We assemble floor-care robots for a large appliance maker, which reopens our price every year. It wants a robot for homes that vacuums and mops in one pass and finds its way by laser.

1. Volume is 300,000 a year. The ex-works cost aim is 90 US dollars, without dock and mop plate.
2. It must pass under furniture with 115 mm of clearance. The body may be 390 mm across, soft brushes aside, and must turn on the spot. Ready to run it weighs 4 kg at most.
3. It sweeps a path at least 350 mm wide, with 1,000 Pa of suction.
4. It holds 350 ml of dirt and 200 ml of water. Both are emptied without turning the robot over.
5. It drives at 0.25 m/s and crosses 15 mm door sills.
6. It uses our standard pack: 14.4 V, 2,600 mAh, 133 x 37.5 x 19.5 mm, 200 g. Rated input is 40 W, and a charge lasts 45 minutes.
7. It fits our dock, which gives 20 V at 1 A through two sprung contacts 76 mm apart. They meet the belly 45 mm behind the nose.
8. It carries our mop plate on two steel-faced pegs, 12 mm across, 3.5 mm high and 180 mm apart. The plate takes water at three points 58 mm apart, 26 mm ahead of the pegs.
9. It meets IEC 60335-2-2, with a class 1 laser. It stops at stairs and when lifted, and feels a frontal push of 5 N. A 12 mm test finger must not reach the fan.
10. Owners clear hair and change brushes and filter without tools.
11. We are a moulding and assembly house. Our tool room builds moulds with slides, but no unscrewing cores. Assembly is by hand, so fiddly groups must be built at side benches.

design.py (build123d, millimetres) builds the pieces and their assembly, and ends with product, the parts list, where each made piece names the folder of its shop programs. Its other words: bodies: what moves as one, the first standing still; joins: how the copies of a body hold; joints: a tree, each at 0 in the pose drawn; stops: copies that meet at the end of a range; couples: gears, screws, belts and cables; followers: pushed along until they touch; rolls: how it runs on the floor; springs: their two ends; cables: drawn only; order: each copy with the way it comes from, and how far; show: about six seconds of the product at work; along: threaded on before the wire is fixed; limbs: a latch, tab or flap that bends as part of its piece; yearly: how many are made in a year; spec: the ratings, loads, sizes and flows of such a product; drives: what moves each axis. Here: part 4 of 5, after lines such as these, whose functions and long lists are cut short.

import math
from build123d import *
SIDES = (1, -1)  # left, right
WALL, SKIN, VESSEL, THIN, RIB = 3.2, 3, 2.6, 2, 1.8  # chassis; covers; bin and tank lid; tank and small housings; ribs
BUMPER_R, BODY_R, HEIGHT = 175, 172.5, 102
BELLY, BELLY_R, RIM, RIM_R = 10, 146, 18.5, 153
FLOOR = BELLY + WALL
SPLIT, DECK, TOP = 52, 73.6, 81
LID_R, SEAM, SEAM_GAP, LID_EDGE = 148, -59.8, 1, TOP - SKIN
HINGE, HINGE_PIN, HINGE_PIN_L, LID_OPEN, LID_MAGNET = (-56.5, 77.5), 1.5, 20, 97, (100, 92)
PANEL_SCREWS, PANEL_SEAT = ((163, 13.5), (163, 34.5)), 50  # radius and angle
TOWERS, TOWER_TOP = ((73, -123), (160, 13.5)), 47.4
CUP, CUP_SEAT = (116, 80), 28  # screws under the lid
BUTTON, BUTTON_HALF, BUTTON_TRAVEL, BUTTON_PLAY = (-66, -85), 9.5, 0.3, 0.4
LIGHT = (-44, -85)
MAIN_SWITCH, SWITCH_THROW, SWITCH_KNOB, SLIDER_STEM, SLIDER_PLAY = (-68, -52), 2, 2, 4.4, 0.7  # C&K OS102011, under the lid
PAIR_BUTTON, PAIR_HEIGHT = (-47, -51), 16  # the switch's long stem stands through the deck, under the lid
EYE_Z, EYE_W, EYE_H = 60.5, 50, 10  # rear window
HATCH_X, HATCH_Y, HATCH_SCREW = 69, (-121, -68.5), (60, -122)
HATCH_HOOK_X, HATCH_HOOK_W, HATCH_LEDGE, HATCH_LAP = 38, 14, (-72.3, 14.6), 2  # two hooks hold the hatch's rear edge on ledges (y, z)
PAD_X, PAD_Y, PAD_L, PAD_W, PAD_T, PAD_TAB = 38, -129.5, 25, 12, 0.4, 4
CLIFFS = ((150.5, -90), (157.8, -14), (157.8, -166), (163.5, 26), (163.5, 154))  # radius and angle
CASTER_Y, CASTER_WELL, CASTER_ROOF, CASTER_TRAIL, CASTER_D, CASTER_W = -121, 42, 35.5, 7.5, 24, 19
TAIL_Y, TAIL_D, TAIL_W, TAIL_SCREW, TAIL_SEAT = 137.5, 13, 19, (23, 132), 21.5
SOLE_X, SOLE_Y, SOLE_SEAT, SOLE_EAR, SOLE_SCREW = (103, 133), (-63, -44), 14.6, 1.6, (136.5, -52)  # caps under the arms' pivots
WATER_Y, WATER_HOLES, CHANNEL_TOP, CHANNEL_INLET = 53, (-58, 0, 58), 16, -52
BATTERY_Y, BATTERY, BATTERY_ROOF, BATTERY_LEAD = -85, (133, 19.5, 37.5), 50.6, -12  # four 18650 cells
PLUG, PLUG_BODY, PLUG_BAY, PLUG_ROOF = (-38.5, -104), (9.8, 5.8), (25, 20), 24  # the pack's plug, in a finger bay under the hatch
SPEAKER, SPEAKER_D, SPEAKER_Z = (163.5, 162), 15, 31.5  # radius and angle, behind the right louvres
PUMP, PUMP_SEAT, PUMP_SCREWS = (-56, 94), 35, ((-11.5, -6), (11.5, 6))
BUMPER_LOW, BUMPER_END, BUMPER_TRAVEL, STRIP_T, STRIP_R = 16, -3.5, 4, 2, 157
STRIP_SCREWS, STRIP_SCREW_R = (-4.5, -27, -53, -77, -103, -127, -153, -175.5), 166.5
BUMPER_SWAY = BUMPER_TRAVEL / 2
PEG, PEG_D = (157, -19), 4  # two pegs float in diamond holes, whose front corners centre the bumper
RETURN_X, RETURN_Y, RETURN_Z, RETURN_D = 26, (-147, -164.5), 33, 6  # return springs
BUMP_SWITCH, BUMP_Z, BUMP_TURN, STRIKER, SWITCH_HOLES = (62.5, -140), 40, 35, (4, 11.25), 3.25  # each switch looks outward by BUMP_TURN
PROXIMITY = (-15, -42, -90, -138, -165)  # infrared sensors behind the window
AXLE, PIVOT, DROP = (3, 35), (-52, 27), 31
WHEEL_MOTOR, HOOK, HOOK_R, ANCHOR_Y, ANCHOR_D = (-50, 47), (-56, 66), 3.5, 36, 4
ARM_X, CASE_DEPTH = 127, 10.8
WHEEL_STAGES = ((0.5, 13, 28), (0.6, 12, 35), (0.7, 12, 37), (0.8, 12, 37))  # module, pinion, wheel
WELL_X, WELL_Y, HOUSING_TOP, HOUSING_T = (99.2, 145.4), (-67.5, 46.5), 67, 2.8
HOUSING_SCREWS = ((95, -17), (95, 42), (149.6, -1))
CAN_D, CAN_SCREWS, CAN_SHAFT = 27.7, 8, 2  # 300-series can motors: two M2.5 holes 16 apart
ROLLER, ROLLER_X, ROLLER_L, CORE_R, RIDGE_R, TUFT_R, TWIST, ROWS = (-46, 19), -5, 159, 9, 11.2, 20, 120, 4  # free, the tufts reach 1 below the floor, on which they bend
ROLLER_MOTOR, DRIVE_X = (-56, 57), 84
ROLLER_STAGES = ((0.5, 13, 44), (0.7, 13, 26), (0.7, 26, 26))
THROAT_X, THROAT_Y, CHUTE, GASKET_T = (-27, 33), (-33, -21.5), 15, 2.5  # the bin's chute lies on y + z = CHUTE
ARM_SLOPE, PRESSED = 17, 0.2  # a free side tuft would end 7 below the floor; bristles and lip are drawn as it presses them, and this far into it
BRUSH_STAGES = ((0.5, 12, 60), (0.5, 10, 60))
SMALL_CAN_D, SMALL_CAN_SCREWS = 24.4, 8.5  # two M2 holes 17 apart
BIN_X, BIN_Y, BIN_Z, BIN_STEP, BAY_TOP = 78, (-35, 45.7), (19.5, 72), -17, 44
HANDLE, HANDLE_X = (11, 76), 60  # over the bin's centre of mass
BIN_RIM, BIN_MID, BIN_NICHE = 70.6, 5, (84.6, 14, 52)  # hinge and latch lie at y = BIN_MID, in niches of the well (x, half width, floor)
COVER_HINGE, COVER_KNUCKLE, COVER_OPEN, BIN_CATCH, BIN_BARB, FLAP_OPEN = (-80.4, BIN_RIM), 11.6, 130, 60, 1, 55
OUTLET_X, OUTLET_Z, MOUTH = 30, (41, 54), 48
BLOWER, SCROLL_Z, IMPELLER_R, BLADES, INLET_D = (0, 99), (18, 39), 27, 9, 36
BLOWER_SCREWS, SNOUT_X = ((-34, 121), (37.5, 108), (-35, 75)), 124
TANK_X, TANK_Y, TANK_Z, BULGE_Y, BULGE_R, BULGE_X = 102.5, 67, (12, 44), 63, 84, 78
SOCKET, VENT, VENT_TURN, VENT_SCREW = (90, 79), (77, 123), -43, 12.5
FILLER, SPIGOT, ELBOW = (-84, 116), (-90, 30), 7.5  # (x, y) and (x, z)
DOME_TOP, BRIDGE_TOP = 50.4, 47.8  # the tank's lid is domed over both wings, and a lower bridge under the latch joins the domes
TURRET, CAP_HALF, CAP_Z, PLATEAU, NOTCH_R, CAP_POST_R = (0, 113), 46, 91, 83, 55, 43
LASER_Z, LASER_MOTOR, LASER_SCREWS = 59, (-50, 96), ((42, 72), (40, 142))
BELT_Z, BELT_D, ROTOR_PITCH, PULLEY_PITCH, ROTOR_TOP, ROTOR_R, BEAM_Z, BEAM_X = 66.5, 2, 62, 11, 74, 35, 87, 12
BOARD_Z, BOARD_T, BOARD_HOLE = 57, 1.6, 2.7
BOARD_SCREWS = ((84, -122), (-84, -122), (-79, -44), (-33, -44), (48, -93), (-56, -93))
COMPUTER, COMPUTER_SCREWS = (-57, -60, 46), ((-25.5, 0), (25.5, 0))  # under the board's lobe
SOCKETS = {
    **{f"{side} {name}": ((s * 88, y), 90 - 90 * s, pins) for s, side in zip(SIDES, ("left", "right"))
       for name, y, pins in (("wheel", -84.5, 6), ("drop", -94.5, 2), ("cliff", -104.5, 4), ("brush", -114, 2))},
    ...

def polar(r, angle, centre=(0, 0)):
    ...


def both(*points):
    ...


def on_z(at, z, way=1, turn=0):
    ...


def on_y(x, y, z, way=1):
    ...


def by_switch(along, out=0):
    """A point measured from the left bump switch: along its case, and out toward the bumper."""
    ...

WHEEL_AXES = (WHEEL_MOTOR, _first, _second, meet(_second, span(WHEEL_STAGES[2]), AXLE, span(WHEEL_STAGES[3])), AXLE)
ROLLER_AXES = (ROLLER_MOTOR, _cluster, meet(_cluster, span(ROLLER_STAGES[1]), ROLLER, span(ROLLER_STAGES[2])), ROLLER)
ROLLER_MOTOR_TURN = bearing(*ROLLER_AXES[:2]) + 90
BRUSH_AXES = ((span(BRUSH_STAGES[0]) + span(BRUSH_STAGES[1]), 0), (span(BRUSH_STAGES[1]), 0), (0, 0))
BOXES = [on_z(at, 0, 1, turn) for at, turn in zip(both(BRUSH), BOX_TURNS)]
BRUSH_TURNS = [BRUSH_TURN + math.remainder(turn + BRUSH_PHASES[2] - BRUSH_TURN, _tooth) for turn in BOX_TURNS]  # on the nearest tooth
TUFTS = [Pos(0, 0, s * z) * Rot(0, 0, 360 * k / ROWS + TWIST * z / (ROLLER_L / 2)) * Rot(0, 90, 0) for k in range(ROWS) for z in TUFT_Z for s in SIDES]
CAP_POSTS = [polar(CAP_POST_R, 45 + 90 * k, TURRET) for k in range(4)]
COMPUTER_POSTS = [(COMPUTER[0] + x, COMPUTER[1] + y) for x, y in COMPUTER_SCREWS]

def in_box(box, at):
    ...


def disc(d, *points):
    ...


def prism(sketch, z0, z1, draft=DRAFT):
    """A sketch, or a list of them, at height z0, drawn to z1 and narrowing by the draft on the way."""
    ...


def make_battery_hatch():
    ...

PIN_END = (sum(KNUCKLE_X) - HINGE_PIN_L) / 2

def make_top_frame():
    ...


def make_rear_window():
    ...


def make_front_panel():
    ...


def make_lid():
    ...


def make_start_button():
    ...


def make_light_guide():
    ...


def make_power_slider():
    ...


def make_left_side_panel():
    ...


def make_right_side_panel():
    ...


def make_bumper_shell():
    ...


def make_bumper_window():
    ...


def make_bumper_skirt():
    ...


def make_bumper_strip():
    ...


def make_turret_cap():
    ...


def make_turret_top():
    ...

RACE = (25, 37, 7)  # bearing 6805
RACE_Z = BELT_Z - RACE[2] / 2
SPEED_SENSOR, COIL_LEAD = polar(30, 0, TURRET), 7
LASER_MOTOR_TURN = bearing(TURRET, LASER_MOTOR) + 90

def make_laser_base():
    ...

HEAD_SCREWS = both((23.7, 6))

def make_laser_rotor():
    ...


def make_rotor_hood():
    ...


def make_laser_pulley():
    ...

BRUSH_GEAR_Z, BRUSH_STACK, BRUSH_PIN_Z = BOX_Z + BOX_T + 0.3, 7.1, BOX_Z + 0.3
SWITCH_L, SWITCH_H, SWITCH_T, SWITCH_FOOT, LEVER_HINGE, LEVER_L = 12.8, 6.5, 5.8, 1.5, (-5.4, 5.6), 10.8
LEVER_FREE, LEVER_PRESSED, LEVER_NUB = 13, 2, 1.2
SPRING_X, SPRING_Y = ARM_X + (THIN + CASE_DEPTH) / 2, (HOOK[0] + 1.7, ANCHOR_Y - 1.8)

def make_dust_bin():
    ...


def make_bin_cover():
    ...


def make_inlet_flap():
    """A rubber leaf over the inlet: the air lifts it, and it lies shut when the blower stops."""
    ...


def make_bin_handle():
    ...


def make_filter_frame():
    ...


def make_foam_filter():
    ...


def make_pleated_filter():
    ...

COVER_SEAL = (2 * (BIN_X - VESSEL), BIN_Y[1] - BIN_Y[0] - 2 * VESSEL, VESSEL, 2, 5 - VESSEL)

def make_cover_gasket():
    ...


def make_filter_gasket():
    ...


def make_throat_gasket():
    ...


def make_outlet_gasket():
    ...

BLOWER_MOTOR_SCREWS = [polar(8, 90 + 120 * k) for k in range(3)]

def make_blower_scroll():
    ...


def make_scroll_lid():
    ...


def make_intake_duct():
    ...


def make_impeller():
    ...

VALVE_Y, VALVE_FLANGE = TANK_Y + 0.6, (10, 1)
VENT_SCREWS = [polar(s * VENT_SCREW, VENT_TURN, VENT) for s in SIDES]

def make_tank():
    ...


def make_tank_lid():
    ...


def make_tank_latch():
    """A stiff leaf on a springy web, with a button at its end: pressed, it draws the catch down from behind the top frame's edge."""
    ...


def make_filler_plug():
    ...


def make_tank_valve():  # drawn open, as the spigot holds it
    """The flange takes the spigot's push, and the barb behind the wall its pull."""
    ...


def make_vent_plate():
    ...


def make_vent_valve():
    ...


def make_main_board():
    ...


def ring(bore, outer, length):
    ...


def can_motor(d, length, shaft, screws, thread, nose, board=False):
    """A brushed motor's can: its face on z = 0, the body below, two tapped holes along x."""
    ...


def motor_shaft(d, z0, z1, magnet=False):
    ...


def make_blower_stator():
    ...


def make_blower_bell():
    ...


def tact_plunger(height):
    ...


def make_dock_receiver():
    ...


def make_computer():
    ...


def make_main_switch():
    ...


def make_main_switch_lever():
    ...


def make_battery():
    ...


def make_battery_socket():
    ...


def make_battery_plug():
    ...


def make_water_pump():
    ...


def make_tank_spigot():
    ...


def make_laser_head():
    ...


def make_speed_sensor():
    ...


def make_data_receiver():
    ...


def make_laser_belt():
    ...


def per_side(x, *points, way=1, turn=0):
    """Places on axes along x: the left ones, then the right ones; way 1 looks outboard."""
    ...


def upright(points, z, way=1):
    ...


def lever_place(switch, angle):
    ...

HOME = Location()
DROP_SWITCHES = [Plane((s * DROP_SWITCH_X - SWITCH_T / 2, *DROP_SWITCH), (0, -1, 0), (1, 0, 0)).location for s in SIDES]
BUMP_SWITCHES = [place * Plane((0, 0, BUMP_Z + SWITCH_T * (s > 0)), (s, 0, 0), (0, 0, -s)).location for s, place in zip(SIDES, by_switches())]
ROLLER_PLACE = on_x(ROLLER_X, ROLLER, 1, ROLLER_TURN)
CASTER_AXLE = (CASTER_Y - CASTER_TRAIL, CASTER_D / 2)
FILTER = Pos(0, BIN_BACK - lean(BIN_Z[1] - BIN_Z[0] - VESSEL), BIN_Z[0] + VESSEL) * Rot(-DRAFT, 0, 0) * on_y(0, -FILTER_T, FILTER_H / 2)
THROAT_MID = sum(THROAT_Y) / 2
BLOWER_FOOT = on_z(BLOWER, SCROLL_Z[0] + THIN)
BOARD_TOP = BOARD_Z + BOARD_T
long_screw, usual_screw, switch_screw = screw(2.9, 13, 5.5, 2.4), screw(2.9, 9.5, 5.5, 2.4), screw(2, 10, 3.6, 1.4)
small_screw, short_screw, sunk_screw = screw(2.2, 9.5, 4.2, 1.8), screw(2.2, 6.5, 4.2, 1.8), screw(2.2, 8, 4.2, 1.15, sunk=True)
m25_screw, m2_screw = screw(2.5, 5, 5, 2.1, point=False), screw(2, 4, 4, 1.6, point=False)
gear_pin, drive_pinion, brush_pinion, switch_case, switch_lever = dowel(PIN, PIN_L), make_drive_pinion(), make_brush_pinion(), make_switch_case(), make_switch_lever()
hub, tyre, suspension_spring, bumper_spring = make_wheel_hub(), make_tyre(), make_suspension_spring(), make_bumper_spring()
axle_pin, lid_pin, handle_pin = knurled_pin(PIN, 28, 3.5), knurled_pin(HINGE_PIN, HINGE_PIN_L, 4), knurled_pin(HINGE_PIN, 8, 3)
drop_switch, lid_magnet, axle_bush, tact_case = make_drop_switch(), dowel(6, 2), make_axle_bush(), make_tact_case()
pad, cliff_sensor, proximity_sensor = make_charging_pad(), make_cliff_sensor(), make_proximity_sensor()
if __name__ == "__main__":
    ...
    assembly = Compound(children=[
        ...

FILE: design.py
        *[place * short_screw for place in upright(both(SOLE_SCREW), SOLE_SEAT - SOLE_EAR, -1)],  # Sole screw
        *[place * usual_screw for place in upright(both(*HOUSING_SCREWS), PIVOT[1] + HOUSING_T)],  # Housing screw
        *[on_y(s * SPRING_X, SPRING_Y[0], HOOK[1]) * suspension_spring for s in SIDES],  # Suspension spring
        *[place * drop_switch for place in DROP_SWITCHES],  # Drop switch
        *[lever_place(place, LEVER_PRESSED) * switch_lever for place in DROP_SWITCHES],  # Drop switch lever
        *[place * switch_case for place in BUMP_SWITCHES],  # Bump switch
        *[lever_place(place, LEVER_FREE) * switch_lever for place in BUMP_SWITCHES],  # Bump switch lever
        *[place * switch_screw for place in upright(both(by_switch(SWITCH_HOLES)), BUMP_Z + SWITCH_T)],  # Switch screw
        Pos(*PUMP, PUMP_SEAT) * make_water_pump(),  # Water pump-1
        *[Pos(PUMP[0] + x, PUMP[1] + y, PUMP_SEAT + THIN) * usual_screw for x, y in PUMP_SCREWS],  # Pump screw
        on_y(SPIGOT[0], TANK_Y, SPIGOT[1]) * make_tank_spigot(),  # Tank spigot-1
        HOME * make_blower_scroll(),  # Blower scroll-1
        BLOWER_FOOT * make_blower_stator(),  # Blower motor-1
        BLOWER_FOOT * make_blower_bell(),  # Blower motor bell-1
        *[BLOWER_FOOT * place * m2_screw for place in upright(BLOWER_MOTOR_SCREWS, -THIN, -1)],  # Blower motor screw
        BLOWER_FOOT * make_impeller(),  # Impeller-1
        HOME * make_scroll_lid(),  # Scroll lid-1
        HOME * make_intake_duct(),  # Intake duct-1
        on_y(0, MOUTH, sum(OUTLET_Z) / 2, -1) * make_outlet_gasket(),  # Outlet gasket-1
        *[place * long_screw for place in upright(BLOWER_SCREWS, SCROLL_Z[1] + THIN)],  # Blower screw
        Pos(sum(THROAT_X) / 2, THROAT_MID, CHUTE - GASKET_T * math.sqrt(2) - THROAT_MID) * Rot(-45, 0, 0) * make_throat_gasket(),  # Throat gasket-1
        Pos(*COMPUTER) * make_computer(),  # Computer module-1
        *[place * short_screw for place in upright(COMPUTER_POSTS, COMPUTER[2] + 1.2)],  # Computer screw
        Pos(0, 0, BOARD_Z) * make_main_board(),  # Main board-1
        Pos(*MAIN_SWITCH, BOARD_TOP) * make_main_switch(),  # Main switch-1
        Pos(MAIN_SWITCH[0] - SWITCH_THROW / 2, MAIN_SWITCH[1], BOARD_TOP) * make_main_switch_lever(),  # Main switch lever-1
        Pos(*BUTTON, BOARD_TOP) * tact_case,  # Start switch-1
        Pos(*BUTTON, BOARD_TOP) * tact_plunger(5),  # Start switch plunger-1
        Pos(*PAIR_BUTTON, BOARD_TOP) * tact_case,  # Pair switch-1
        Pos(*PAIR_BUTTON, BOARD_TOP) * tact_plunger(PAIR_HEIGHT),  # Pair switch plunger-1
        *[place * short_screw for place in upright(BOARD_SCREWS, BOARD_TOP)],  # Board screw
        HOME * make_left_side_panel(),  # Left side panel-1
        HOME * make_right_side_panel(),  # Right side panel-1
        *[place * usual_screw for place in upright(both(*[polar(*p) for p in PANEL_SCREWS]), PANEL_SEAT + THIN)],  # Panel screw
        HOME * make_top_frame(),  # Top frame-1
        *[place * long_screw for place in upright(both(*TOWERS), TOWER_TOP - WALL, -1)],  # Frame screw
        *[place * usual_screw for place in upright(both(CUP), CUP_SEAT + THIN)],  # Deck screw
        HOME * make_rear_window(),  # Rear window-1
        HOME * make_dock_receiver(),  # Dock receiver-1
        Pos(*LIGHT) * make_light_guide(),  # Light guide-1
        Pos(MAIN_SWITCH[0] - SWITCH_THROW / 2, MAIN_SWITCH[1]) * make_power_slider(),  # Power slider-1
        HOME * make_front_panel(),  # Front panel-1
        Pos(*BUTTON) * make_start_button(),  # Start button-1
        HOME * make_lid(),  # Lid-1
        *[place * lid_pin for place in per_side(PIN_END, HINGE)],  # Lid pin
        *[place * lid_magnet for place in upright(both(LID_MAGNET), DECK)],  # Deck magnet
        *[place * lid_magnet for place in upright(both(LID_MAGNET), LID_EDGE, -1)],  # Lid magnet
        Pos(*TURRET) * make_turret_cap(),  # Turret cap-1
        Pos(*TURRET, HEIGHT - 1.7) * make_turret_top(),  # Turret top-1
        *[place * small_screw for place in upright(CAP_POSTS, PLATEAU - SKIN, -1)],  # Cap screw
        HOME * make_laser_base(),  # Laser base-1
        *[place * usual_screw for place in upright(both(*LASER_SCREWS), LASER_Z, -1)],  # Laser screw
        on_z(LASER_MOTOR, LASER_Z, 1, LASER_MOTOR_TURN) * can_motor(SMALL_CAN_D, 12.3, 2, SMALL_CAN_SCREWS, 2, (6, 1.2)),  # Laser motor-1
        on_z(LASER_MOTOR, LASER_Z) * motor_shaft(2, -12, 10.3),  # Laser motor shaft-1
        *[Pos(*polar(s * SMALL_CAN_SCREWS, LASER_MOTOR_TURN, LASER_MOTOR), LASER_Z + THIN) * m2_screw for s in SIDES],  # Laser motor screw
        Pos(*LASER_MOTOR) * make_laser_pulley(),  # Laser pulley-1
        Pos(0, 0, BELT_Z) * make_laser_belt(),  # Laser belt-1
        Pos(*TURRET, RACE_Z) * ring(RACE[0], 28.8, RACE[2]),  # Laser bearing inner ring-1
        Pos(*TURRET, RACE_Z) * ring(28.9, RACE[1], RACE[2]),  # Laser bearing outer ring-1
        *[Pos(*TURRET, z) * ring(9, 20, 1.5) for z in (RACE_Z + RACE[2] - 2, ROTOR_TOP - THIN - 1.5)],  # Power coil
        Pos(*SPEED_SENSOR, LASER_Z + THIN) * make_speed_sensor(),  # Speed sensor-1
        Pos(*TURRET, RACE_Z + RACE[2] - 2) * make_data_receiver(),  # Data receiver-1
        Pos(*TURRET) * make_laser_rotor(),  # Laser rotor-1
        Pos(*TURRET) * make_laser_head(),  # Laser head-1
        *[Pos(*TURRET) * place * short_screw for place in upright(HEAD_SCREWS, ROTOR_TOP - THIN, -1)],  # Head screw
        Pos(*TURRET) * make_rotor_hood(),  # Rotor hood-1
        HOME * make_bumper_shell(),  # Bumper shell-1
        HOME * make_bumper_window(),  # Bumper window-1
        HOME * make_bumper_skirt(),  # Bumper skirt-1
        *[Rot(0, 0, a) * proximity_sensor for a in PROXIMITY],  # Proximity sensor
        HOME * make_bumper_strip(),  # Bumper strip-1
        *[place * sunk_screw for place in upright([polar(STRIP_SCREW_R, a) for a in STRIP_SCREWS], BUMPER_LOW, -1)],  # Strip screw
        *[on_y(s * RETURN_X, RETURN_Y[0], RETURN_Z, -1) * bumper_spring for s in SIDES],  # Bumper spring
        Pos(0, BATTERY_Y, BATTERY_ROOF - BATTERY[2] - 0.1) * make_battery(),  # Battery-1
        Pos(*PLUG, PLUG_ROOF) * make_battery_socket(),  # Battery socket-1
        Pos(*PLUG, PLUG_ROOF) * make_battery_plug(),  # Battery plug-1
        HOME * make_battery_hatch(),  # Battery hatch-1
        *[place * sunk_screw for place in upright(both(HATCH_SCREW), BELLY, -1)],  # Hatch screw
        HOME * make_dust_bin(),  # Dust bin-1
        FILTER * make_filter_frame(),  # Filter frame-1
        FILTER * Pos(0, 0, 1.5) * make_foam_filter(),  # Foam filter-1
        FILTER * Pos(0, 0, 4.5) * make_pleated_filter(),  # Pleated filter-1
        FILTER * Pos(0, 0, 13.5) * make_filter_gasket(),  # Filter gasket-1
        HOME * make_bin_cover(),  # Bin cover-1
        Pos(0, sum(BIN_Y) / 2, BIN_Z[1] - COVER_SEAL[3]) * make_cover_gasket(),  # Cover gasket-1
        on_y(COVER_HINGE[0], BIN_MID - HINGE_PIN_L / 2, COVER_HINGE[1]) * lid_pin,  # Cover pin-1
        HOME * make_inlet_flap(),  # Inlet flap-1
        Pos(0, *HANDLE) * make_bin_handle(),  # Bin handle-1
        *[place * handle_pin for place in per_side(HANDLE_X - 3.8, HANDLE)],  # Handle pin
        HOME * make_tank(),  # Tank-1
        HOME * make_tank_lid(),  # Tank lid-1
        HOME * make_tank_latch(),  # Tank latch-1
        Pos(*FILLER, DOME_TOP) * make_filler_plug(),  # Filler plug-1
        on_y(SPIGOT[0], VALVE_Y, SPIGOT[1]) * make_tank_valve(),  # Tank valve-1
        *[Pos(*at, TANK_Z[0] + 4) * prism(disc(10), 0, 3, 0) for at in both(SOCKET)],  # Mop magnet
        on_z(VENT, TANK_Z[0] - THIN, 1, VENT_TURN) * make_vent_plate(),  # Vent plate-1
        on_z(VENT, TANK_Z[0] - THIN) * make_vent_valve(),  # Vent valve-1
        *[place * sunk_screw for place in upright(VENT_SCREWS, TANK_Z[0] - THIN, -1)],  # Vent screw
    ])


def made(material, finish, *names, **more):
    return {name: {"folder": name.lower().replace(" ", "_"), "material": material, "finish": finish, **more} for name in names}


def bought(what, *names, **more):
    return {name: {"bought": what, **more} for name in names}


def copies(name, *numbers):
    return [f"{name}-{n}" for n in numbers]


def first(*names):
    return [f"{name}-1" for name in names]


def tapped(d, pitch, points, depth):
    return [{"male": False, "d": d, "pitch": pitch, "from": [x, y, 0], "to": [x, y, depth]} for x, y in points]


def motor(what, name, moving, grams, threads):
    return {**bought(what, name, material="steel", finish="zinc steel", grams=grams[0], threads=threads), **bought(what, moving, material="steel", finish="steel", grams=grams[1])}


def switch(what, name, grams):
    return {**bought(what, name, material="pbt", finish="black plastic", grams=grams), **bought(what, f"{name} lever", material="stainless steel 301", finish="stainless steel", grams=0.2)}


def hinge(name, on, at, axis, **more):
    return {"name": name, "type": "hinge", "on": on, "moves": name, "at": list(at), "axis": axis, **more}


def slide(name, on, at, axis, reach, **more):
    return {"name": name, "type": "slide", "on": on, "moves": name, "at": list(at), "axis": axis, "range": reach, **more}


def put(names, way=None, travel=40, **more):
    return {"put": [names] if isinstance(names, str) else names, **({"from": way, "travel": travel} if way else {}), **more}


def group(name, *steps):
    return {"group": name, "steps": list(steps)}


def train(bodies, gears, stages):
    """The couples of a gear train, listed from the motor to the output, which leads."""
    return [{"follows": bodies[k], "drive": bodies[k + 1], "ratio": -large / small, "between": gears[k:k + 2]} for k, (_, small, large) in enumerate(stages)]


X, Y, UP, BACK_X, FRONT, DOWN = [1, 0, 0], [0, 1, 0], [0, 0, 1], [-1, 0, 0], [0, -1, 0], [0, 0, -1]
BLACK, WHITE, GREY, NATURAL, SMOKED = "#232326 plastic", "#f0eeee plastic", "#85868c plastic", "#ecebe2 plastic", "#b4b0c8 clear plastic"
M25_FACE, M2_FACE = tapped(2.5, 0.45, both((CAN_SCREWS, 0)), -3.5), tapped(2, 0.4, both((SMALL_CAN_SCREWS, 0)), -3.5)

pieces = {
    **made("PC-ABS V0", BLACK, "Chassis", "Battery hatch"),
    **made("PC-ABS", BLACK, "Channel cover", "Bumper strip", "Left wheel housing", "Right wheel housing", "Left wheel sole", "Right wheel sole", "Tail bracket"),
    **made("PC", BLACK, "Laser base", "Laser rotor", "Rotor hood"),
    **made("PBT-GF30", BLACK, "Blower scroll", "Scroll lid", "Intake duct", "Brush gear case", "Brush gear cover", "Roller gear case", "Roller gear cover"),
    **made("ABS", WHITE, "Turret top"),
    **made("PC", WHITE, "Front panel", "Lid"),
    **made("PC-ABS", WHITE, "Top frame", "Bumper shell"),
    **made("PC-ABS", "#9a9496 plastic", "Bumper skirt"),
    **made("ABS", GREY, "Left side panel", "Right side panel", "Filter frame"),
    **made("PC", GREY, "Tank latch", "Bin handle"),
    **made("ABS", "#c0281e plastic", "Power slider"),
    **made("ABS", "#a9abb3 plastic", "Turret cap"),
    **made("ABS", "#d6d5da plastic", "Start button"),
    **made("ABS", "#f2ae1c plastic", "Roller core", "Roller drive end", "Roller idle end"),
    **made("PC", SMOKED, "Tank", "Tank lid", "Vent plate"),
    **made("PC", "clear", "Dust bin", "Bin cover", "Light guide"),
    **made("PC", "#141418 plastic", "Bumper window", "Rear window"),
    **made("PC-ABS", "#3a3842 plastic", "Roller guard"),
    **made("PA6-GF30", "#2c2c30 plastic", "Left gear arm", "Right gear arm", "Left arm cover", "Right arm cover", "Impeller"),
    **made("acetal (POM)", BLACK, "Wheel hub", "Caster fork", "Caster wheel", "Tail roller", "Roller cap", "Laser pulley"),
    **made("acetal (POM)", NATURAL, "First wheel gear", "Third wheel gear", "Roller cluster gear", "Roller drive gear", "Brush cluster gear"),
    **made("PA6", NATURAL, "Second wheel gear", "Axle gear", "Roller idler gear", "Brush output gear"),
    **made("acetal (POM)", "#3f6b48 plastic", "Left brush core", folder="brush_core"),
    **made("acetal (POM)", "#8c4a5c plastic", "Right brush core", folder="brush_core"),
    **made("TPU", "#1d1b1e rubber", "Brush spider"),
    **made("TPU", "#8b8886 rubber", "Tyre"),
    **made("silicone", "#4a4a50 rubber", "Filler plug"),
    **made("rubber EPDM", "black rubber", "Floor lip", "Inlet flap"),
    **made("foam", "#3b3b3d foam", "Throat gasket", "Outlet gasket", "Filter gasket", "Cover gasket", "Foam filter"),
    **made("brass C360", "brass", "Wheel pinion", "Roller pinion", folder="drive_pinion"),
    **made("brass C360", "brass", "Brush pinion"),
    **made("brass C260", "nickel", "Charging pad", set=True),
    **made("stainless steel 304", "stainless steel", "Guard wire", "Caster stem"),
    **made("spring steel", "steel", "Suspension spring", "Bumper spring"),
    **made("FR4", "green", "Main board"),
    **bought("TAPPING 2.9x13", "Frame screw", "Blower screw", finish="blackened steel"),
    **bought("TAPPING 2.9x9.5", "Tail screw", "Brush drive screw", "Roller drive screw", "Hub screw", "Housing screw", "Pump screw", "Panel screw", "Deck screw", "Laser screw"),
    **bought("TAPPING 2.2x9.5", "Roller cover screw", "Arm screw", "Cap screw", finish="blackened steel"),
    **bought("TAPPING 2.2x6.5", "Head screw", "Board screw", "Computer screw", "Sole screw", finish="blackened steel"),
    **bought("pan-head thread-forming screw 2 x 10, cross recess", "Switch screw", material="steel", finish="zinc steel", grams=0.25,
             threads=[{"male": True, "d": 2, "pitch": -0.7, "from": [0, 0, 0], "to": [0, 0, -10]}]),
    **bought("countersunk thread-forming screw 2.2 x 8, cross recess", "Strip screw", "Hatch screw", "Vent screw", material="steel", finish="blackened steel", grams=0.25,
             threads=[{"male": True, "d": 2.2, "pitch": -0.8, "from": [0, 0, -1.15], "to": [0, 0, -8]}]),
    **bought("ISO7045 M2.5x5", "Wheel motor screw", "Roller motor screw"),  # all motor screws go in with thread locker
    **bought("ISO7045 M2x4", "Brush motor screw", "Laser motor screw", "Blower motor screw"),
    **bought("ISO2338 2x12", "Wheel gear pin", "Roller gear pin", "Brush gear pin"),
    **bought("knurled pin 2 x 28, hardened", "Caster axle", "Tail axle", material="stainless steel 420", finish="stainless steel", grams=0.7),
    **bought("knurled pin 1.5 x 8", "Handle pin", material="stainless steel 304", finish="stainless steel", grams=0.11),
    **bought("knurled pin 1.5 x 20, hardened", "Lid pin", "Cover pin", material="stainless steel 420", finish="stainless steel", grams=0.27),
    **bought("knurled pin 3 x 14, hardened", "Roller pin", material="stainless steel 420", finish="stainless steel", grams=0.75),
    **bought("MAGNET 10x3", "Mop magnet"),
    **bought("MAGNET 6x2", "Lid magnet", "Deck magnet"),  # 9 N in all: lid and bin weigh on them with 2.3 N when the robot is turned over
    **bought("BEARING 6805", "Laser bearing inner ring", "Laser bearing outer ring"),
    **bought("sealed ball bearing 6700-2RS, 10 x 15 x 4", "Roller bearing inner ring", "Roller bearing outer ring", material="steel", finish="steel", grams=0.9),
    **bought("flanged sintered bronze bush 8 x 11 x 6, flange 14 x 1", "Axle bush", material="sintered bronze", finish="bronze", grams=2.2),
    **bought("sintered bronze bush 5 x 8 x 3", "Drive gear bush", material="sintered bronze", finish="bronze", grams=0.6),
    **bought("sintered bronze bush 3 x 6 x 4", "Roller bush", material="sintered bronze", finish="bronze", grams=0.6),
    **motor("brushed DC motor 355 with eight-pole Hall encoder and knurled shaft, 12 V 4 W, 5200 rpm, 14 mN m at stall", "Wheel motor", "Wheel motor shaft", (50, 2.5), M25_FACE),
    **motor("brushed DC motor 385 with knurled shaft, 12 V 10 W, 9500 rpm", "Roller motor", "Roller motor shaft", (72, 1.4), M25_FACE),
    **motor("brushed DC motor 310 with knurled shaft, 12 V 1 W, 5400 rpm", "Brush motor", "Brush motor shaft", (28, 0.6), M2_FACE),
    **motor("brushed DC motor 300 with knurled shaft, 5 V 0.3 W, 2200 rpm", "Laser motor", "Laser motor shaft", (21, 0.5), M2_FACE),
    **motor("brushless blower motor 23 x 13 with driver and speed output, 14.4 V 20 W, 15000 rpm", "Blower motor", "Blower motor bell", (22, 12), tapped(2, 0.4, BLOWER_MOTOR_SCREWS, 3)),
    **switch("lever microswitch 13 x 6, 30 V 0.1 A, with return spring", "Bump switch", 0.6),
    **switch("lever microswitch 13 x 6 on a carrier board, 30 V 0.1 A, with return spring", "Drop switch", 0.7),
    **bought("tact switch 6 x 6 x 5, 12 V 50 mA, with return spring", "Start switch", "Start switch plunger", material="pbt", finish="black plastic", grams=0.15),
    **bought("tact switch 6 x 6 x 16, 12 V 50 mA, with return spring", "Pair switch", "Pair switch plunger", material="pbt", finish="black plastic", grams=0.2),
    **bought("slide switch SPDT 8.6 x 4.4 with detent, 2 mm travel, 30 V 0.1 A", "Main switch", material="pbt", finish="zinc steel", grams=0.4),
    **bought("slide switch SPDT 8.6 x 4.4 with detent, 2 mm travel, 30 V 0.1 A", "Main switch lever", material="pbt", finish="black plastic", grams=0.02),
    **bought("computing module for mapping, with Wi-Fi and heat sink, 5 V 2 W", "Computer module", material="aluminium", finish="aluminium", grams=20),
    **bought("infrared dock receiver, 3.3 V 0.01 W", "Dock receiver", material="PC", finish="black plastic", grams=1.5),
    **bought("infrared cliff sensor, snap-in, 3.3 V 0.03 W", "Cliff sensor", material="PC", finish="#34343a plastic", grams=4),
    **bought("infrared proximity sensor and dock receiver, 3.3 V 0.03 W", "Proximity sensor", material="PC", finish="black plastic", grams=2),
    **bought("reflective speed sensor with the driver of the power coil, 5 V 1.5 W", "Speed sensor", material="FR4", finish="green", grams=0.8),
    **bought("optical data receiver 8 x 4, 5 V 0.02 W", "Data receiver", material="PC", finish="black plastic", grams=0.2),
    **bought("laser triangulation head, class 1, 785 nm, with line sensor and optical data link, 5 V 1 W", "Laser head", material="PC", finish="black plastic", grams=32),
    **bought("wireless power coil 20 x 1.5 on ferrite, 5 V 1.5 W", "Power coil", material="copper", finish="copper", grams=2.5),
    **bought("round drive belt 2 mm, endless, 220 long", "Laser belt", material="rubber NBR", finish="black rubber", grams=0.8),
    **bought("lithium-ion battery pack, four 18650 cells, 14.4 V 2600 mAh, with protection board and thermistor", "Battery", material="PVC", finish="#2d63b8 plastic", grams=200),
    **bought("keyed plug on the pack's lead, three poles, 30 V 5 A", "Battery plug", material="nylon", finish="white plastic", grams=0.6),
    **bought("keyed panel socket, three poles, 30 V 5 A, flanged", "Battery socket", material="nylon", finish="white plastic", grams=0.5),
    **bought("loudspeaker 15 x 4 with closed back, 8 ohm 0.5 W", "Speaker", material="steel", finish="zinc steel", grams=1.8),
    **bought("miniature diaphragm water pump with check valves, 5 V 1 W, 40 ml/min", "Water pump", material="PP", finish="white plastic", grams=22),
    **bought("self-closing tank valve 7.5 x 14 with flange, barb and hose tail, opened by its spigot", "Tank valve", material="silicone", finish="#4a4a50 rubber", grams=0.4),
    **bought("slit vent valve 11 x 2, lets air in at 5 mbar", "Vent valve", material="silicone", finish="#4a4a50 rubber", grams=0.2),
    **bought("bulkhead elbow nipple for 2.5 x 4 tube", "Tank spigot", material="ABS", finish="white plastic", grams=0.3),
    **bought("pleated filter element 93 x 46 x 9, class E10", "Pleated filter", material="paper", finish="white", grams=12),
    # Bristles of 0.2 mm are drawn bundled into strands and tufts
    **bought("nylon bristle tuft, 47 long", "Side tuft", material="nylon", finish="#55555a plastic", grams=0.4, flexible=True),
    **bought(f"nylon bristle tuft, folded over a wire staple, trimmed to a brush diameter of {2 * TUFT_R}", "Roller tuft", material="nylon", finish="#141414 plastic", grams=0.06, flexible=True),
}

bodies, joints, stops, couples, followers, springs, joins, drives, assembly_steps = {"frame": []}, [], [], [], [], [], [], [], {}
for n, (s, side) in enumerate(zip(SIDES, ("left", "right")), 1):
    arm, cover, housing = (f"{side.title()} {piece}-1" for piece in ("gear arm", "arm cover", "wheel housing"))
    three, two, out, inward = range(3 * n - 2, 3 * n + 1), (2 * n - 1, 2 * n), [s, 0, 0], [-s, 0, 0]
    one = lambda *names: [f"{name}-{n}" for name in names]
    # Wheel module
    shafts = [f"{side} {name}" for name in ("wheel motor", "first gear", "second gear", "third gear", "wheel")]
    gears = one("Wheel pinion", "First wheel gear", "Second wheel gear", "Third wheel gear", "Axle gear")
    bodies[f"{side} suspension"] = [arm, cover, *one("Wheel motor", "Axle bush"), *copies("Arm screw", *three), *copies("Wheel gear pin", *three), *copies("Wheel motor screw", *two)]
    bodies |= {name: [gear] for name, gear in zip(shafts, gears)}
    bodies[shafts[0]] += one("Wheel motor shaft")
    bodies[shafts[-1]] += one("Wheel hub", "Tyre", "Hub screw")
    joints += [hinge(f"{side} suspension", "frame", (s * ARM_X, *PIVOT), X, range=[-DROP, 0], lifted=True)]
    joints += [hinge(name, f"{side} suspension", (s * (ARM_X + 6), *at), X) for name, at in zip(shafts, WHEEL_AXES)]
    stops += [{"joint": f"{side} suspension", "at": at, "between": [arm, housing]} for at in (0, -DROP)]
    couples += train(shafts, gears, WHEEL_STAGES)
    springs += [{"copy": f"Suspension spring-{n}", "from": [f"{side} suspension", [s * SPRING_X, SPRING_Y[0], HOOK[1]]], "to": ["frame", [s * SPRING_X, SPRING_Y[1], HOOK[1]]]}]
    drives += [{"joint": shafts[-1], "by": one("Wheel motor", "Wheel motor shaft"), "rated": 0.14, "peak": 0.58, "speed": 450}]
    joins += [[*one("Wheel pinion", "Wheel motor shaft"), "press"], [*one("Axle bush"), arm, "press"], [*one("Tyre", "Wheel hub"), "overmould"]]
    joins += [[pin, cover, "press"] for pin in copies("Wheel gear pin", *three)]
    assembly_steps[f"{side} wheel"] = [
        group(f"{side} rim", put(one("Wheel hub")), put(one("Tyre"), in_place="poured")),  # the tyre is shot round its hub
        group(f"{side} motor", put(arm), put(one("Axle bush"), inward), put(one("Wheel motor", "Wheel motor shaft"), inward), put(copies("Wheel motor screw", *two), out), put(gears[0], out)),
        group(f"{side} arm", put(cover), put(copies("Wheel gear pin", *three), inward), *[put(gears[k], inward) for k in (4, 2, 3, 1)], put(f"@{side} motor", inward),
              put(copies("Arm screw", *three), out), put(f"@{side} rim", inward), put(one("Hub screw"), inward)),
        put(f"@{side} arm", UP, 80),
        group(f"{side} housing", put(housing), put(one("Drop switch", "Drop switch lever"), UP)),
        put(f"@{side} housing", UP, 60), put(copies("Housing screw", *three), UP, 60), put(one("Suspension spring"), UP),
        put(f"{side.title()} wheel sole-1", DOWN), put(one("Sole screw"), DOWN)]
    # Switch levers
    for name, place, cam, reach, toward in (("drop", DROP_SWITCHES[n - 1], arm, [0, LEVER_FREE - LEVER_PRESSED], 1),
                                            ("bump", BUMP_SWITCHES[n - 1], "Bumper shell-1", [LEVER_PRESSED - LEVER_FREE - 1, 0], 1)):
        lever, axis = f"{side} {name} switch", lever_place(place, 0).z_axis
        bodies[lever] = one(f"{name.title()} switch lever")
        joints += [hinge(lever, "frame", axis.position + axis.direction * SWITCH_T / 2, list(axis.direction), range=reach)]
        followers += [{"joint": lever, "between": [bodies[lever][0], cam], "toward": toward}]
    joins += [[*one("Lid magnet"), "Lid-1", "glue"], [*one("Deck magnet"), "Top frame-1", "glue"]]
    springs += [{"copy": f"Bumper spring-{n}", "from": ["frame", [s * RETURN_X, RETURN_Y[0], RETURN_Z]], "to": ["bumper", [s * RETURN_X, RETURN_Y[1], RETURN_Z]]}]
    # Side brush
    shafts = [f"{side} {name}" for name in ("brush motor", "brush gear", "brush")]
    gears, core = one("Brush pinion", "Brush cluster gear", "Brush output gear"), f"{side.title()} brush core-1"
    bodies |= {name: [gear] for name, gear in zip(shafts, gears)}
    bodies[shafts[0]] += one("Brush motor shaft")
    bodies[shafts[-1]] += [core, *one("Brush spider"), *copies("Side tuft", *three)]
    joints += [hinge(name, "frame", (*in_box(BOXES[n - 1], at), BRUSH_GEAR_Z), UP) for name, at in zip(shafts, BRUSH_AXES)]
    couples += train(shafts, gears, BRUSH_STAGES)
    drives += [{"joint": shafts[-1], "by": one("Brush motor", "Brush motor shaft"), "rated": 0.035, "peak": 0.15, "speed": 900}]
    joins += [[*one("Brush pinion", "Brush motor shaft"), "press"], [*one("Brush gear pin", "Brush gear cover"), "press"], [core, gears[-1], "press"]]  # the brush clicks on over two beads of 0.2
    joins += [[*one("Brush spider"), insert, "overmould"] for insert in (core, *copies("Side tuft", *three))]
    assembly_steps[f"{side} brush drive"] = [
        group(f"{side} brush drive", put(one("Brush gear cover")), put(one("Brush gear pin"), DOWN), put(one("Brush motor", "Brush motor shaft"), UP), put(copies("Brush motor screw", *two), DOWN),
              *[put(gear, DOWN) for gear in gears], put(one("Brush gear case"), DOWN)),
        put(f"@{side} brush drive", UP, 60), put(copies("Brush drive screw", *two), UP)]
    # Core and tufts are laid in the mould, and the spider is shot round them
    assembly_steps[f"{side} brush"] = [group(f"{side} brush", put(core), put(one("Brush spider"), in_place="poured"),
                                             *[put(tuft_, [*polar(1, BRUSH_TURNS[n - 1] + 120 * k), -math.tan(math.radians(ARM_SLOPE))], 10) for k, tuft_ in enumerate(copies("Side tuft", *three))]),
                                       put(f"@{side} brush", DOWN)]

ROLLER_SHAFTS = ["roller motor", "roller cluster", "roller idler", "roller"]
ROLLER_GEARS = first("Roller pinion", "Roller cluster gear", "Roller idler gear", "Roller drive gear")
ROLLER_TUFTS = copies("Roller tuft", *range(1, len(TUFTS) + 1))
bodies |= {name: [gear] for name, gear in zip(ROLLER_SHAFTS, ROLLER_GEARS)}
bodies["roller motor"] += first("Roller motor shaft")
bodies["roller"] += [*first("Roller core", "Roller drive end", "Roller idle end", "Roller pin", "Roller bearing inner ring"), *ROLLER_TUFTS]
bodies |= {
    "caster": first("Caster fork", "Caster axle", "Caster stem"),
    "caster wheel": first("Caster wheel"),
    "tail roller": first("Tail roller"),
    "blower": first("Blower motor bell", "Impeller"),
    "laser": [*first("Laser rotor", "Laser head", "Rotor hood", "Laser bearing outer ring"), "Power coil-2", *copies("Head screw", 1, 2)],
    "laser motor": first("Laser motor shaft", "Laser pulley"),
    "bumper": [*first("Bumper shell", "Bumper window", "Bumper skirt", "Bumper strip"), *copies("Proximity sensor", *range(1, 6)), *copies("Strip screw", *range(1, 9))],
    "lid": ["Lid-1", *copies("Lid magnet", 1, 2)],
    "button": first("Start button"),
    "start switch": first("Start switch plunger"),
    "pair switch": first("Pair switch plunger"),
    "bin": first("Dust bin", "Filter frame", "Foam filter", "Pleated filter", "Filter gasket", "Inlet flap", "Cover pin"),
    "bin cover": [*first("Bin cover", "Cover gasket"), *copies("Handle pin", 1, 2)],
    "bin handle": first("Bin handle"),
    "main switch": first("Main switch lever", "Power slider"),
    "tank": [*first("Tank", "Tank lid", "Tank latch", "Filler plug", "Tank valve", "Vent plate", "Vent valve"), *copies("Vent screw", 1, 2), *copies("Mop magnet", 1, 2)],
}
LATCH_BEND, BIN_LATCH_BEND, BIN_LIFT, BUMPER_YAW = -4.2, 6, 70, round(math.degrees(BUMPER_SWAY / PEG[0]), 2)

joints += [hinge(name, "frame", (DRIVE_X + 6, *at), X) for name, at in zip(ROLLER_SHAFTS, ROLLER_AXES)]
joints += [
    hinge("caster", "frame", (0, CASTER_Y, CASTER_ROOF + 4), UP),
    hinge("caster wheel", "caster", (0, *CASTER_AXLE), X),
    hinge("tail roller", "frame", (0, TAIL_Y, TAIL_D / 2), X),
    hinge("blower", "frame", (*BLOWER, SCROLL_Z[0] + 8), UP),
    hinge("laser", "frame", (*TURRET, BELT_Z), UP),
    hinge("laser motor", "frame", (*LASER_MOTOR, BELT_Z), UP),
    # The bumper floats: a knock off the nose yaws it, and one on a flank drives it back along an edge of its diamond holes, so that only that side's switch trips
    {**slide("bumper", "frame", (0, PEG[1], RIM), Y, {"slide": [0, BUMPER_TRAVEL], "turn": [-BUMPER_YAW, BUMPER_YAW]}), "type": "turn-slide", "about": UP, "after": {"bumper.slide": BUMPER_SWAY}},
    hinge("lid", "frame", (0, *HINGE), X, range=[0, LID_OPEN]),
    slide("button", "frame", (*BUTTON, TOP), DOWN, [-BUTTON_PLAY, BUTTON_TRAVEL]),
    slide("start switch", "frame", (*BUTTON, BOARD_TOP + 3), DOWN, [0, BUTTON_TRAVEL]),
    slide("pair switch", "frame", (*PAIR_BUTTON, BOARD_TOP + 3), DOWN, [0, BUTTON_TRAVEL], after={"lid": LID_OPEN}),
    slide("bin", "frame", (0, 0, BIN_Z[1]), UP, [0, BIN_LIFT], after={"lid": LID_OPEN}, comes_out=True, holds_by="hand"),
    slide("main switch", "frame", (*MAIN_SWITCH, BOARD_TOP + 4), X, [0, SWITCH_THROW], after={"lid": LID_OPEN}, holds_by=first("Main switch lever", "Main switch")),
    hinge("bin cover", "bin", (COVER_HINGE[0], BIN_MID, COVER_HINGE[1]), FRONT, range=[0, COVER_OPEN], after={"lid": LID_OPEN, "bin": BIN_LIFT, "bin latch": BIN_LATCH_BEND},
          holds_by=first("Bin cover", "Dust bin")),
    hinge("bin handle", "bin cover", (0, *HANDLE), BACK_X, range=[0, 170], after={"lid": LID_OPEN}),
    slide("tank", "frame", (0, BODY_R, TANK_Z[1]), Y, [0, 110], after={"latch": LATCH_BEND}, comes_out=True),
]
stops += [
    *[{"joint": "bumper.slide", "at": at, "between": first("Bumper strip", "Chassis")} for at in (0, BUMPER_TRAVEL)],
    *[{"joint": "lid", "at": at, "between": first("Lid", "Top frame")} for at in (0, LID_OPEN)],
    {"joint": "button", "at": -BUTTON_PLAY, "between": first("Start button", "Front panel")},
    {"joint": "bin handle", "at": 0, "between": first("Bin handle", "Bin cover")},
    {"joint": "bin", "at": 0, "between": first("Dust bin", "Chassis")},
    {"joint": "bin cover", "at": COVER_OPEN, "between": first("Bin cover", "Dust bin")},
]
couples += train(ROLLER_SHAFTS, ROLLER_GEARS, ROLLER_STAGES)
couples += [{"follows": "laser motor", "drive": "laser", "between": first("Laser pulley", "Laser rotor"), "belt": "Laser belt-1"}]
followers += [{"joint": "start switch", "between": first("Start switch plunger", "Start button"), "toward": -1}]
drives += [
    {"joint": "roller", "by": first("Roller motor", "Roller motor shaft"), "rated": 0.055, "peak": 0.3, "speed": 7200},
    {"joint": "laser", "by": first("Laser motor", "Laser motor shaft"), "rated": 0.004, "peak": 0.012, "speed": 1800},
    {"joint": "blower", "by": first("Blower motor", "Blower motor bell"), "rated": 0.01, "peak": 0.02, "speed": 90000},
]
joins += [[*first(a, b), how] for a, b, how in (
    ("Channel cover", "Chassis", "weld"), ("Speaker", "Chassis", "glue"), ("Tank spigot", "Chassis", "glue"), ("Throat gasket", "Chassis", "glue"), ("Roller guard", "Chassis", "snap"),
    ("Caster axle", "Caster fork", "press"), ("Caster stem", "Caster fork", "press"), ("Tail axle", "Tail bracket", "press"),
    ("Roller pinion", "Roller motor shaft", "press"), ("Roller drive end", "Roller core", "weld"), ("Roller idle end", "Roller core", "weld"), ("Roller pin", "Roller idle end", "press"),
    ("Roller bearing inner ring", "Roller drive gear", "press"), ("Roller bearing outer ring", "Roller gear case", "glue"), ("Drive gear bush", "Roller gear cover", "press"),
    ("Roller bush", "Roller cap", "press"), ("Floor lip", "Roller guard", "glue"),
    ("Impeller", "Blower motor bell", "glue"), ("Intake duct", "Scroll lid", "weld"), ("Outlet gasket", "Scroll lid", "glue"), ("Start switch", "Main board", "solder"),
    ("Main switch", "Main board", "solder"), ("Pair switch", "Main board", "solder"), ("Power slider", "Main switch lever", "press"),
    ("Battery socket", "Chassis", "glue"), ("Battery plug", "Battery socket", "press"), ("Dock receiver", "Rear window", "glue"),
    ("Rear window", "Top frame", "glue"), ("Front panel", "Top frame", "snap"), ("Turret top", "Turret cap", "glue"),
    ("Laser pulley", "Laser motor shaft", "press"), ("Laser bearing inner ring", "Laser base", "glue"), ("Laser bearing outer ring", "Laser rotor", "glue"),
    ("Power coil", "Laser base", "glue"), ("Speed sensor", "Laser base", "glue"), ("Data receiver", "Laser base", "glue"), ("Rotor hood", "Laser rotor", "weld"),
    ("Bumper window", "Bumper shell", "glue"), ("Bumper skirt", "Bumper shell", "weld"), ("Filter gasket", "Pleated filter", "glue"),
    ("Cover gasket", "Bin cover", "glue"), ("Inlet flap", "Dust bin", "glue"), ("Cover pin", "Dust bin", "press"),
    ("Tank lid", "Tank", "weld"), ("Tank latch", "Tank lid", "weld"), ("Filler plug", "Tank lid", "press"), ("Tank valve", "Tank", "press"))]
joins += [["Power coil-2", "Laser rotor-1", "glue"]]
joins += [[copy, f"{host}-1", how] for name, count, host, how in (
    ("Charging pad", 2, "Chassis", "stake"),  # its tabs are folded over
    ("Cliff sensor", 5, "Chassis", "snap"), ("Roller gear pin", 2, "Roller gear cover", "press"), ("Roller tuft", len(TUFTS), "Roller core", "press"),
    ("Guard wire", 2, "Roller guard", "glue"), ("Lid pin", 2, "Top frame", "press"), ("Proximity sensor", 5, "Bumper shell", "glue"), ("Handle pin", 2, "Bin cover", "press"),
    ("Mop magnet", 2, "Tank", "glue")) for copy in copies(name, *range(1, count + 1))]

order = [
    put("Chassis-1"), put(copies("Charging pad", 1, 2), DOWN), put(first("Channel cover", "Speaker", "Tank spigot", "Battery socket"), UP, 60), put(copies("Cliff sensor", 1, 2, 3, 4, 5), UP),
    group("caster", put("Caster fork-1"), put("Caster wheel-1", DOWN), put("Caster axle-1", X)), put("@caster", DOWN), put("Caster stem-1", UP),
    group("tail", put("Tail bracket-1"), put("Tail roller-1", DOWN), put("Tail axle-1", X)), put("@tail", UP, 60), put(copies("Tail screw", 1, 2), UP),
    *assembly_steps["left brush drive"], *assembly_steps["right brush drive"],
    group("roller motor", put("Roller gear case-1"), put(first("Roller motor", "Roller motor shaft"), BACK_X), put(copies("Roller motor screw", 1, 2), X), put(ROLLER_GEARS[0], X)),
    group("drive gear", put(ROLLER_GEARS[3]), put(first("Roller bearing inner ring", "Roller bearing outer ring"), BACK_X)),
    group("roller drive", put("Roller gear cover-1"), put([*copies("Roller gear pin", 1, 2), "Drive gear bush-1"], BACK_X), put("@drive gear", BACK_X), *[put(ROLLER_GEARS[k], BACK_X) for k in (2, 1)],
          put("@roller motor", BACK_X), put(copies("Roller cover screw", 1, 2), X)),
    put("@roller drive", UP, 60), put(copies("Roller drive screw", 1, 2), UP, 60),
    *assembly_steps["left wheel"], *assembly_steps["right wheel"],
    put("Water pump-1", UP), put(copies("Pump screw", 1, 2), UP),
    group("blower", put("Blower scroll-1"), put(first("Blower motor", "Blower motor bell"), UP), put(copies("Blower motor screw", 1, 2, 3), DOWN), put("Impeller-1", UP), put("Scroll lid-1", UP),
          put("Intake duct-1", UP), put("Outlet gasket-1", FRONT)),
    put("@blower", UP, 60), put(copies("Blower screw", 1, 2, 3), UP), put("Throat gasket-1", UP),
    *[put([f"Bump switch-{n}", f"Bump switch lever-{n}"], UP) for n in (1, 2)], put(copies("Switch screw", 1, 2), UP),
    put("Computer module-1", UP), put(copies("Computer screw", 1, 2), UP),
    group("board", put("Main board-1"), put(first("Start switch", "Start switch plunger"), UP), put(first("Pair switch", "Pair switch plunger"), UP), put(first("Main switch", "Main switch lever"), UP)),
    put("@board", UP), put(copies("Board screw", *range(1, 7)), UP),
    put(first("Left side panel", "Right side panel"), UP, 60), put(copies("Panel screw", 1, 2, 3, 4), UP),
    group("rotor", put("Laser rotor-1"), put("Laser head-1", UP), put(copies("Head screw", 1, 2), DOWN), put("Power coil-2", DOWN), put("Rotor hood-1", UP)),
    group("laser", put("Laser base-1"), put(first("Power coil", "Speed sensor", "Data receiver"), UP), put(first("Laser bearing inner ring", "Laser bearing outer ring"), UP),
          put(first("Laser motor", "Laser motor shaft"), DOWN), put(copies("Laser motor screw", 1, 2), UP), put("Laser pulley-1", UP), put("@rotor", UP), put("Laser belt-1", in_place="wound")),
    group("top", put("Top frame-1"), put("Rear window-1", Y), put("Dock receiver-1", FRONT, 15), put("Light guide-1", UP), put("Turret cap-1", UP), put("Turret top-1", UP), put(copies("Cap screw", 1, 2, 3, 4), DOWN, 60), put("@laser", DOWN, 80),
          put(copies("Laser screw", 1, 2, 3, 4), DOWN)),
    put("@top", UP, 80), put(copies("Frame screw", 1, 2, 3, 4), DOWN, 60), put(copies("Deck screw", 1, 2), UP, 70), put(first("Start button", "Power slider"), UP), put(copies("Deck magnet", 1, 2), UP),
    group("filter", put("Filter frame-1"), put("Foam filter-1", Y), put("Pleated filter-1", Y), put("Filter gasket-1", Y)),
    group("bin cover", put("Bin cover-1"), put("Bin handle-1", UP), put("Handle pin-1", X), put("Handle pin-2", BACK_X), put("Cover gasket-1", DOWN)),
    group("bin", put("Dust bin-1"), put("Inlet flap-1", path=[[0, 1, 1], [0, 0, 50]]), put("@filter", UP, 60), put("@bin cover", UP), put("Cover pin-1", Y)), put("@bin", UP, 90),
    group("lid", put("Lid-1"), put(copies("Lid magnet", 1, 2), DOWN)), put("@lid", UP), put("Lid pin-1", X, 60), put("Lid pin-2", BACK_X, 60), put("Front panel-1", UP),
    put(copies("Bumper spring", 1, 2), FRONT),
    group("bumper", put("Bumper shell-1"), put(copies("Proximity sensor", 1, 2, 3, 4, 5), DOWN), put("Bumper window-1", FRONT, 200), put("Bumper skirt-1", DOWN)),
    put("@bumper", FRONT, 200), put("Bumper strip-1", DOWN), put(copies("Strip screw", *range(1, 9)), DOWN),
    put("Battery-1", DOWN, 60), put("Battery plug-1", DOWN),
    put("Battery hatch-1", turn={"at": [0, *HATCH_LEDGE], "axis": X, "angle": 5}, path=[[0, -HATCH_LAP - 0.3, 0], [0, 0, -40]]), put(copies("Hatch screw", 1, 2), DOWN),
    group("roller cap", put("Roller cap-1"), put("Roller bush-1", X)),
    group("roller", put("Roller core-1"), *[put(ROLLER_TUFTS[k:k + 2], list((ROLLER_PLACE * TUFTS[k]).z_axis.direction), 10) for k in range(0, len(TUFTS), 2)],
          put("Roller drive end-1", X), put("Roller idle end-1", BACK_X), put("Roller pin-1", BACK_X), put("@roller cap", BACK_X)),
    put("@roller", path=[[-4.4, 0, 0], [0, 0, -50]]),
    group("guard", put("Roller guard-1"), put(copies("Guard wire", 1, 2), DOWN), put("Floor lip-1", Y)), put("@guard", DOWN),
    *assembly_steps["left brush"], *assembly_steps["right brush"],
    group("tank", put("Tank-1"), put("Tank valve-1", FRONT), put(copies("Mop magnet", 1, 2), DOWN), put("Vent valve-1", DOWN), put("Vent plate-1", DOWN), put(copies("Vent screw", 1, 2), DOWN),
          put("Tank lid-1", UP), put(first("Tank latch", "Filler plug"), UP)),
    put("@tank", Y, 120),
]


POLES, SIGNAL = tuple(zip(SIDES, ("red", "black"))), ("yellow", "white")


def cable(d, finish, *corners, start="frame", end="frame"):
    """A lead along straight runs, its corners rounded to at least five times its thickness where the runs allow; its start may ride on another body."""
    points = [Vector(p) for p in corners]
    ways = [(b - a).normalized() for a, b in zip(points, points[1:])]
    reach = [0] + [max(4, 5 * d * math.tan(math.radians(u.get_angle(v)) / 2)) for u, v in zip(ways, ways[1:])] + [0]
    share = [min(1, (b - a).length / (ra + rb or 1)) for a, b, ra, rb in zip(points, points[1:], reach, reach[1:])]
    stations = [(points[0], ways[0])]
    for k in range(1, len(points) - 1):
        t = reach[k] * min(share[k - 1:k + 1])
        stations += [(points[k] - ways[k - 1] * t, ways[k - 1]), (points[k] + ways[k] * t, ways[k])]
    stations += [(points[-1], ways[-1])]
    stations = [s for s, ahead in zip(stations, stations[1:]) if s is stations[0] or (ahead[0] - s[0]).length > 1] + stations[-1:]
    stations = stations[:1] + [s for s in stations[1:] if (s[0] - points[0]).length > 1]
    riders = [start] + [end] * (len(stations) - 1)
    return {"d": d, "finish": f"{finish} plastic", "through": [[body, [round(v, 1) for v in at], [round(v, 3) for v in way]] for body, (at, way) in zip(riders, stations)]}


def twin(*corners, d=0.8, colours=("red", "black"), **riders):
    """Two leads that run side by side, and enter their socket next to each other."""
    points = [Vector(p) for p in corners[::-1]]
    ways = [(b - a).normalized() for a, b in zip(points, points[1:])]
    across = ways[0].cross(Vector(UP) if abs(ways[0].Z) < 0.9 else ways[1]).normalized() * (d / 2 + 0.1)
    shifts = [across]
    for u, v in zip(ways, ways[1:]):
        shifts.append(across - u * across.dot(u + v) / u.dot(u + v))
        across = shifts[-1] - v * shifts[-1].dot(v)
    return [cable(d, colour, *[p + shift * s for p, shift in zip(points, [*shifts, across])][::-1], **riders) for s, colour in zip(SIDES, colours)]


def plug(name, out, across=0):
    """The last run of a lead: from so far out, into the board's socket."""
    mouth, way, _ = SOCKETS[name]
    mouth = polar(across, way + 90, mouth)
    return [(*polar(r, way, mouth), BOARD_TOP + 2.2) for r in (out, -1)]


# Rails of the main board
#   BAT   14.4 V (12 to 16.8), 4 A peak: the pack, through a 5 A fuse and a MOSFET that the main switch turns on. Feeds all motor drivers.
#   DOCK  20 V 1 A: the charging pads, through a blocking diode and a clamp. A MAX1873 charges the pack from it by itself, at 0.77 A up to 16.8 V, whatever the main switch.
#   5V    5 V 1.5 A: step-down converter from BAT or DOCK, so that the dock wakes a flat robot. Feeds pump and speaker amplifier and, over a load switch, computer module and laser unit.
#   3V3   3.3 V 0.2 A: regulator from 5V. Feeds controller and gyro and, over a load switch, encoders and infrared sensors.
# Load                     driver or input                                 cable
#   wheel motors, 0.7 A      a DRV8870 bridge each                           left and right "wheel", with the encoder's four cores
#   roller motor, 0.9 A      MOSFET with 5 V gate driver, diode and shunt    "roller"; the controller cuts a jam (4.3 A) at 2 A
#   brush motors, 0.1 A      MOSFET with flyback diode and shunt each        left and right "brush"; the controller cuts a jam (0.4 A) at 0.25 A
#   blower, 1.4 A            its own driver: supply, PWM and speed pulses    "blower"
#   pump, laser motor        MOSFET with flyback diode each, on 5V           "pump", "laser motor"
#   laser head               5V over the coils, data over the optical link   "laser"
#   cliff, proximity, dock   analogue and pulse inputs                       left, right and nose "cliff", "bumper", "dock"
#   bump and drop switches   inputs with pull-ups; they stop the drives      left and right "bump" and "drop"
#   start and pair buttons   on the board; start stops the drives, and the main switch cuts BAT
# Each bundle is drawn as one pair of leads, whatever its cores (SOCKETS has their number), and plugs at the board are left out
# The leads of laser unit and dock receiver are plugged in with the top frame held 80 above its place
cables = [
    *[cable(1.3, colour, (PLUG[0] - 9.5 - 0.8 * s, BATTERY_Y - BATTERY[1] / 2, 22.3), (PLUG[0] - 9.5 - 0.8 * s, PLUG[1] - 0.8 * s, 18), (PLUG[0] - PLUG_BODY[0] / 2, PLUG[1] - 0.8 * s, 18)) for s, colour in POLES],
    *twin((*PLUG, PLUG_ROOF + VESSEL + 0.8), (*PLUG, 55.4), (-2, -90, 55.4), (-2, -63, 55.4), *plug("battery", 15), d=1.3),
    *twin((COMPUTER[0] + 29, COMPUTER[1], COMPUTER[2] + 0.8), (-21, COMPUTER[1], COMPUTER[2] + 0.8), *plug("computer", 5), d=0.3, colours=("white", "white")),  # flat cable
    *[cable(1.2, colour, (DRIVE_X - 40, *polar(s * (CAN_D / 2 - 4), ROLLER_MOTOR_TURN, ROLLER_MOTOR)), (30 - s, *polar(s * (CAN_D / 2 - 4), ROLLER_MOTOR_TURN, ROLLER_MOTOR)), *plug("roller", 10, s))
      for s, colour in POLES],
    *twin((2.1, BLOWER[1], 15.4), (45, BLOWER[1], 15.4), (50, 94, 46), (89, 56, 56), (89, -8, 58), (89, -42, 68), (4, -42, 68), *plug("blower", 10), d=1.3),
    *twin((*SPEED_SENSOR, LASER_Z - 3), (*SPEED_SENSOR, 46), (62, 104, 50), (93, 60, 60), (93, -8, 61), (93, -45.3, 69), (17, -45.3, 69), *plug("laser", 10), d=1, colours=("blue", "black")),
    *[lead for x, top, z in ((-COIL_LEAD, RACE_Z + RACE[2] - 2, LASER_Z - 2), (0, RACE_Z + RACE[2] - 5, LASER_Z - 0.8))  # power coil and data receiver
      for lead in twin((x, TURRET[1], top), (x, TURRET[1], z), (SPEED_SENSOR[0] - 2, TURRET[1], z), d=0.6)],
    *[cable(0.6, colour, *[(COIL_LEAD, TURRET[1] + 0.4 * s, z) for z in (ROTOR_TOP - THIN, ROTOR_TOP)], start="laser", end="laser") for s, colour in POLES],
    *twin((PUMP[0], PUMP[1] + 19, PUMP_SEAT + 3), (PUMP[0], PUMP[1] + 25, PUMP_SEAT + 3), (PUMP[0], PUMP[1] + 25, 52), (-72, 100, 54), (-86, 50, 58), (-93, -20, 60.8), *plug("pump", 5)),
    *[cable(0.8, colour, (*polar(s * 8.2, LASER_MOTOR_TURN, LASER_MOTOR), 45.3), (-56 + 2 * s, 70, 45.3), (-92, 50, 53 + s), (-95.5, -20, 56 + s), *plug("laser motor", 7.5 + s / 2, s))
      for s, colour in POLES],
    *twin((-9, 165, EYE_Z), (-40, 156, EYE_Z), (-80, 112, EYE_Z), (-92, 52, 62), (-96.5, -20, 64), (-96.5, -56, 64), *plug("dock", 8.5), colours=SIGNAL),
    *twin((0, -CLIFFS[0][0], RIM + 13), (0, -CLIFFS[0][0], 38), (14, -146, 44), (31, -146, 50), *plug("nose cliff", 6), colours=SIGNAL),
    # The bumper's one lead lies in a loop under the board; drawn out, it lets a hand reach the socket while the bumper is off
    *twin((5, -165, 44), (5, -152, 47), (16, -128, 51), (16, -108, 51), (-8, -108, 51), (-8, -135, 51), (0, -152, 52), *plug("bumper", 12), colours=SIGNAL, start="bumper"),
    *twin(*[(*polar(SPEAKER[0] + 1.5, SPEAKER[1]), z) for z in (SPEAKER_Z + SPEAKER_D / 2, 56)], (-149, 28, 56), (-147.5, -65, 56), (-126, -80, 65), (-80, -128.5, 66), (-45, -147, 66), *plug("speaker", 8)),
    *[cable(1.2, colour, (s * (PAD_X - PAD_L / 2 + 1.5), PAD_Y, FLOOR + PAD_T + 0.25), (s * (PAD_X - PAD_L / 2 + 1.5), PAD_Y, 44), (-24 + s, -137 - 2 * s, 46), (-24 + s, -147, 50), *plug("pads", 7, s))
      for s, colour in POLES],
    # Water: from the tank's floor to its valve, on to the pump, and to the channel that wets the clip-on cloth. The tubes are pushed over their nipples
    cable(4, "clear", (SPIGOT[0], VALVE_Y + 14, SPIGOT[1]), (SPIGOT[0], TANK_Y + 25, SPIGOT[1]), (SPIGOT[0], TANK_Y + 41, TANK_Z[0] + THIN + 2.05), start="tank", end="tank"),
    cable(4, "clear", (SPIGOT[0] + 7, TANK_Y - ELBOW, SPIGOT[1]), (PUMP[0] - 4, TANK_Y - ELBOW, SPIGOT[1] + 2), (PUMP[0] - 4, PUMP[1] - 19, PUMP_SEAT - 3)),
    cable(4, "clear", (CHANNEL_INLET, PUMP[1] - 19, PUMP_SEAT + 4), (CHANNEL_INLET, WATER_Y, PUMP_SEAT + 4), (CHANNEL_INLET, WATER_Y, CHANNEL_TOP + 8)),
]
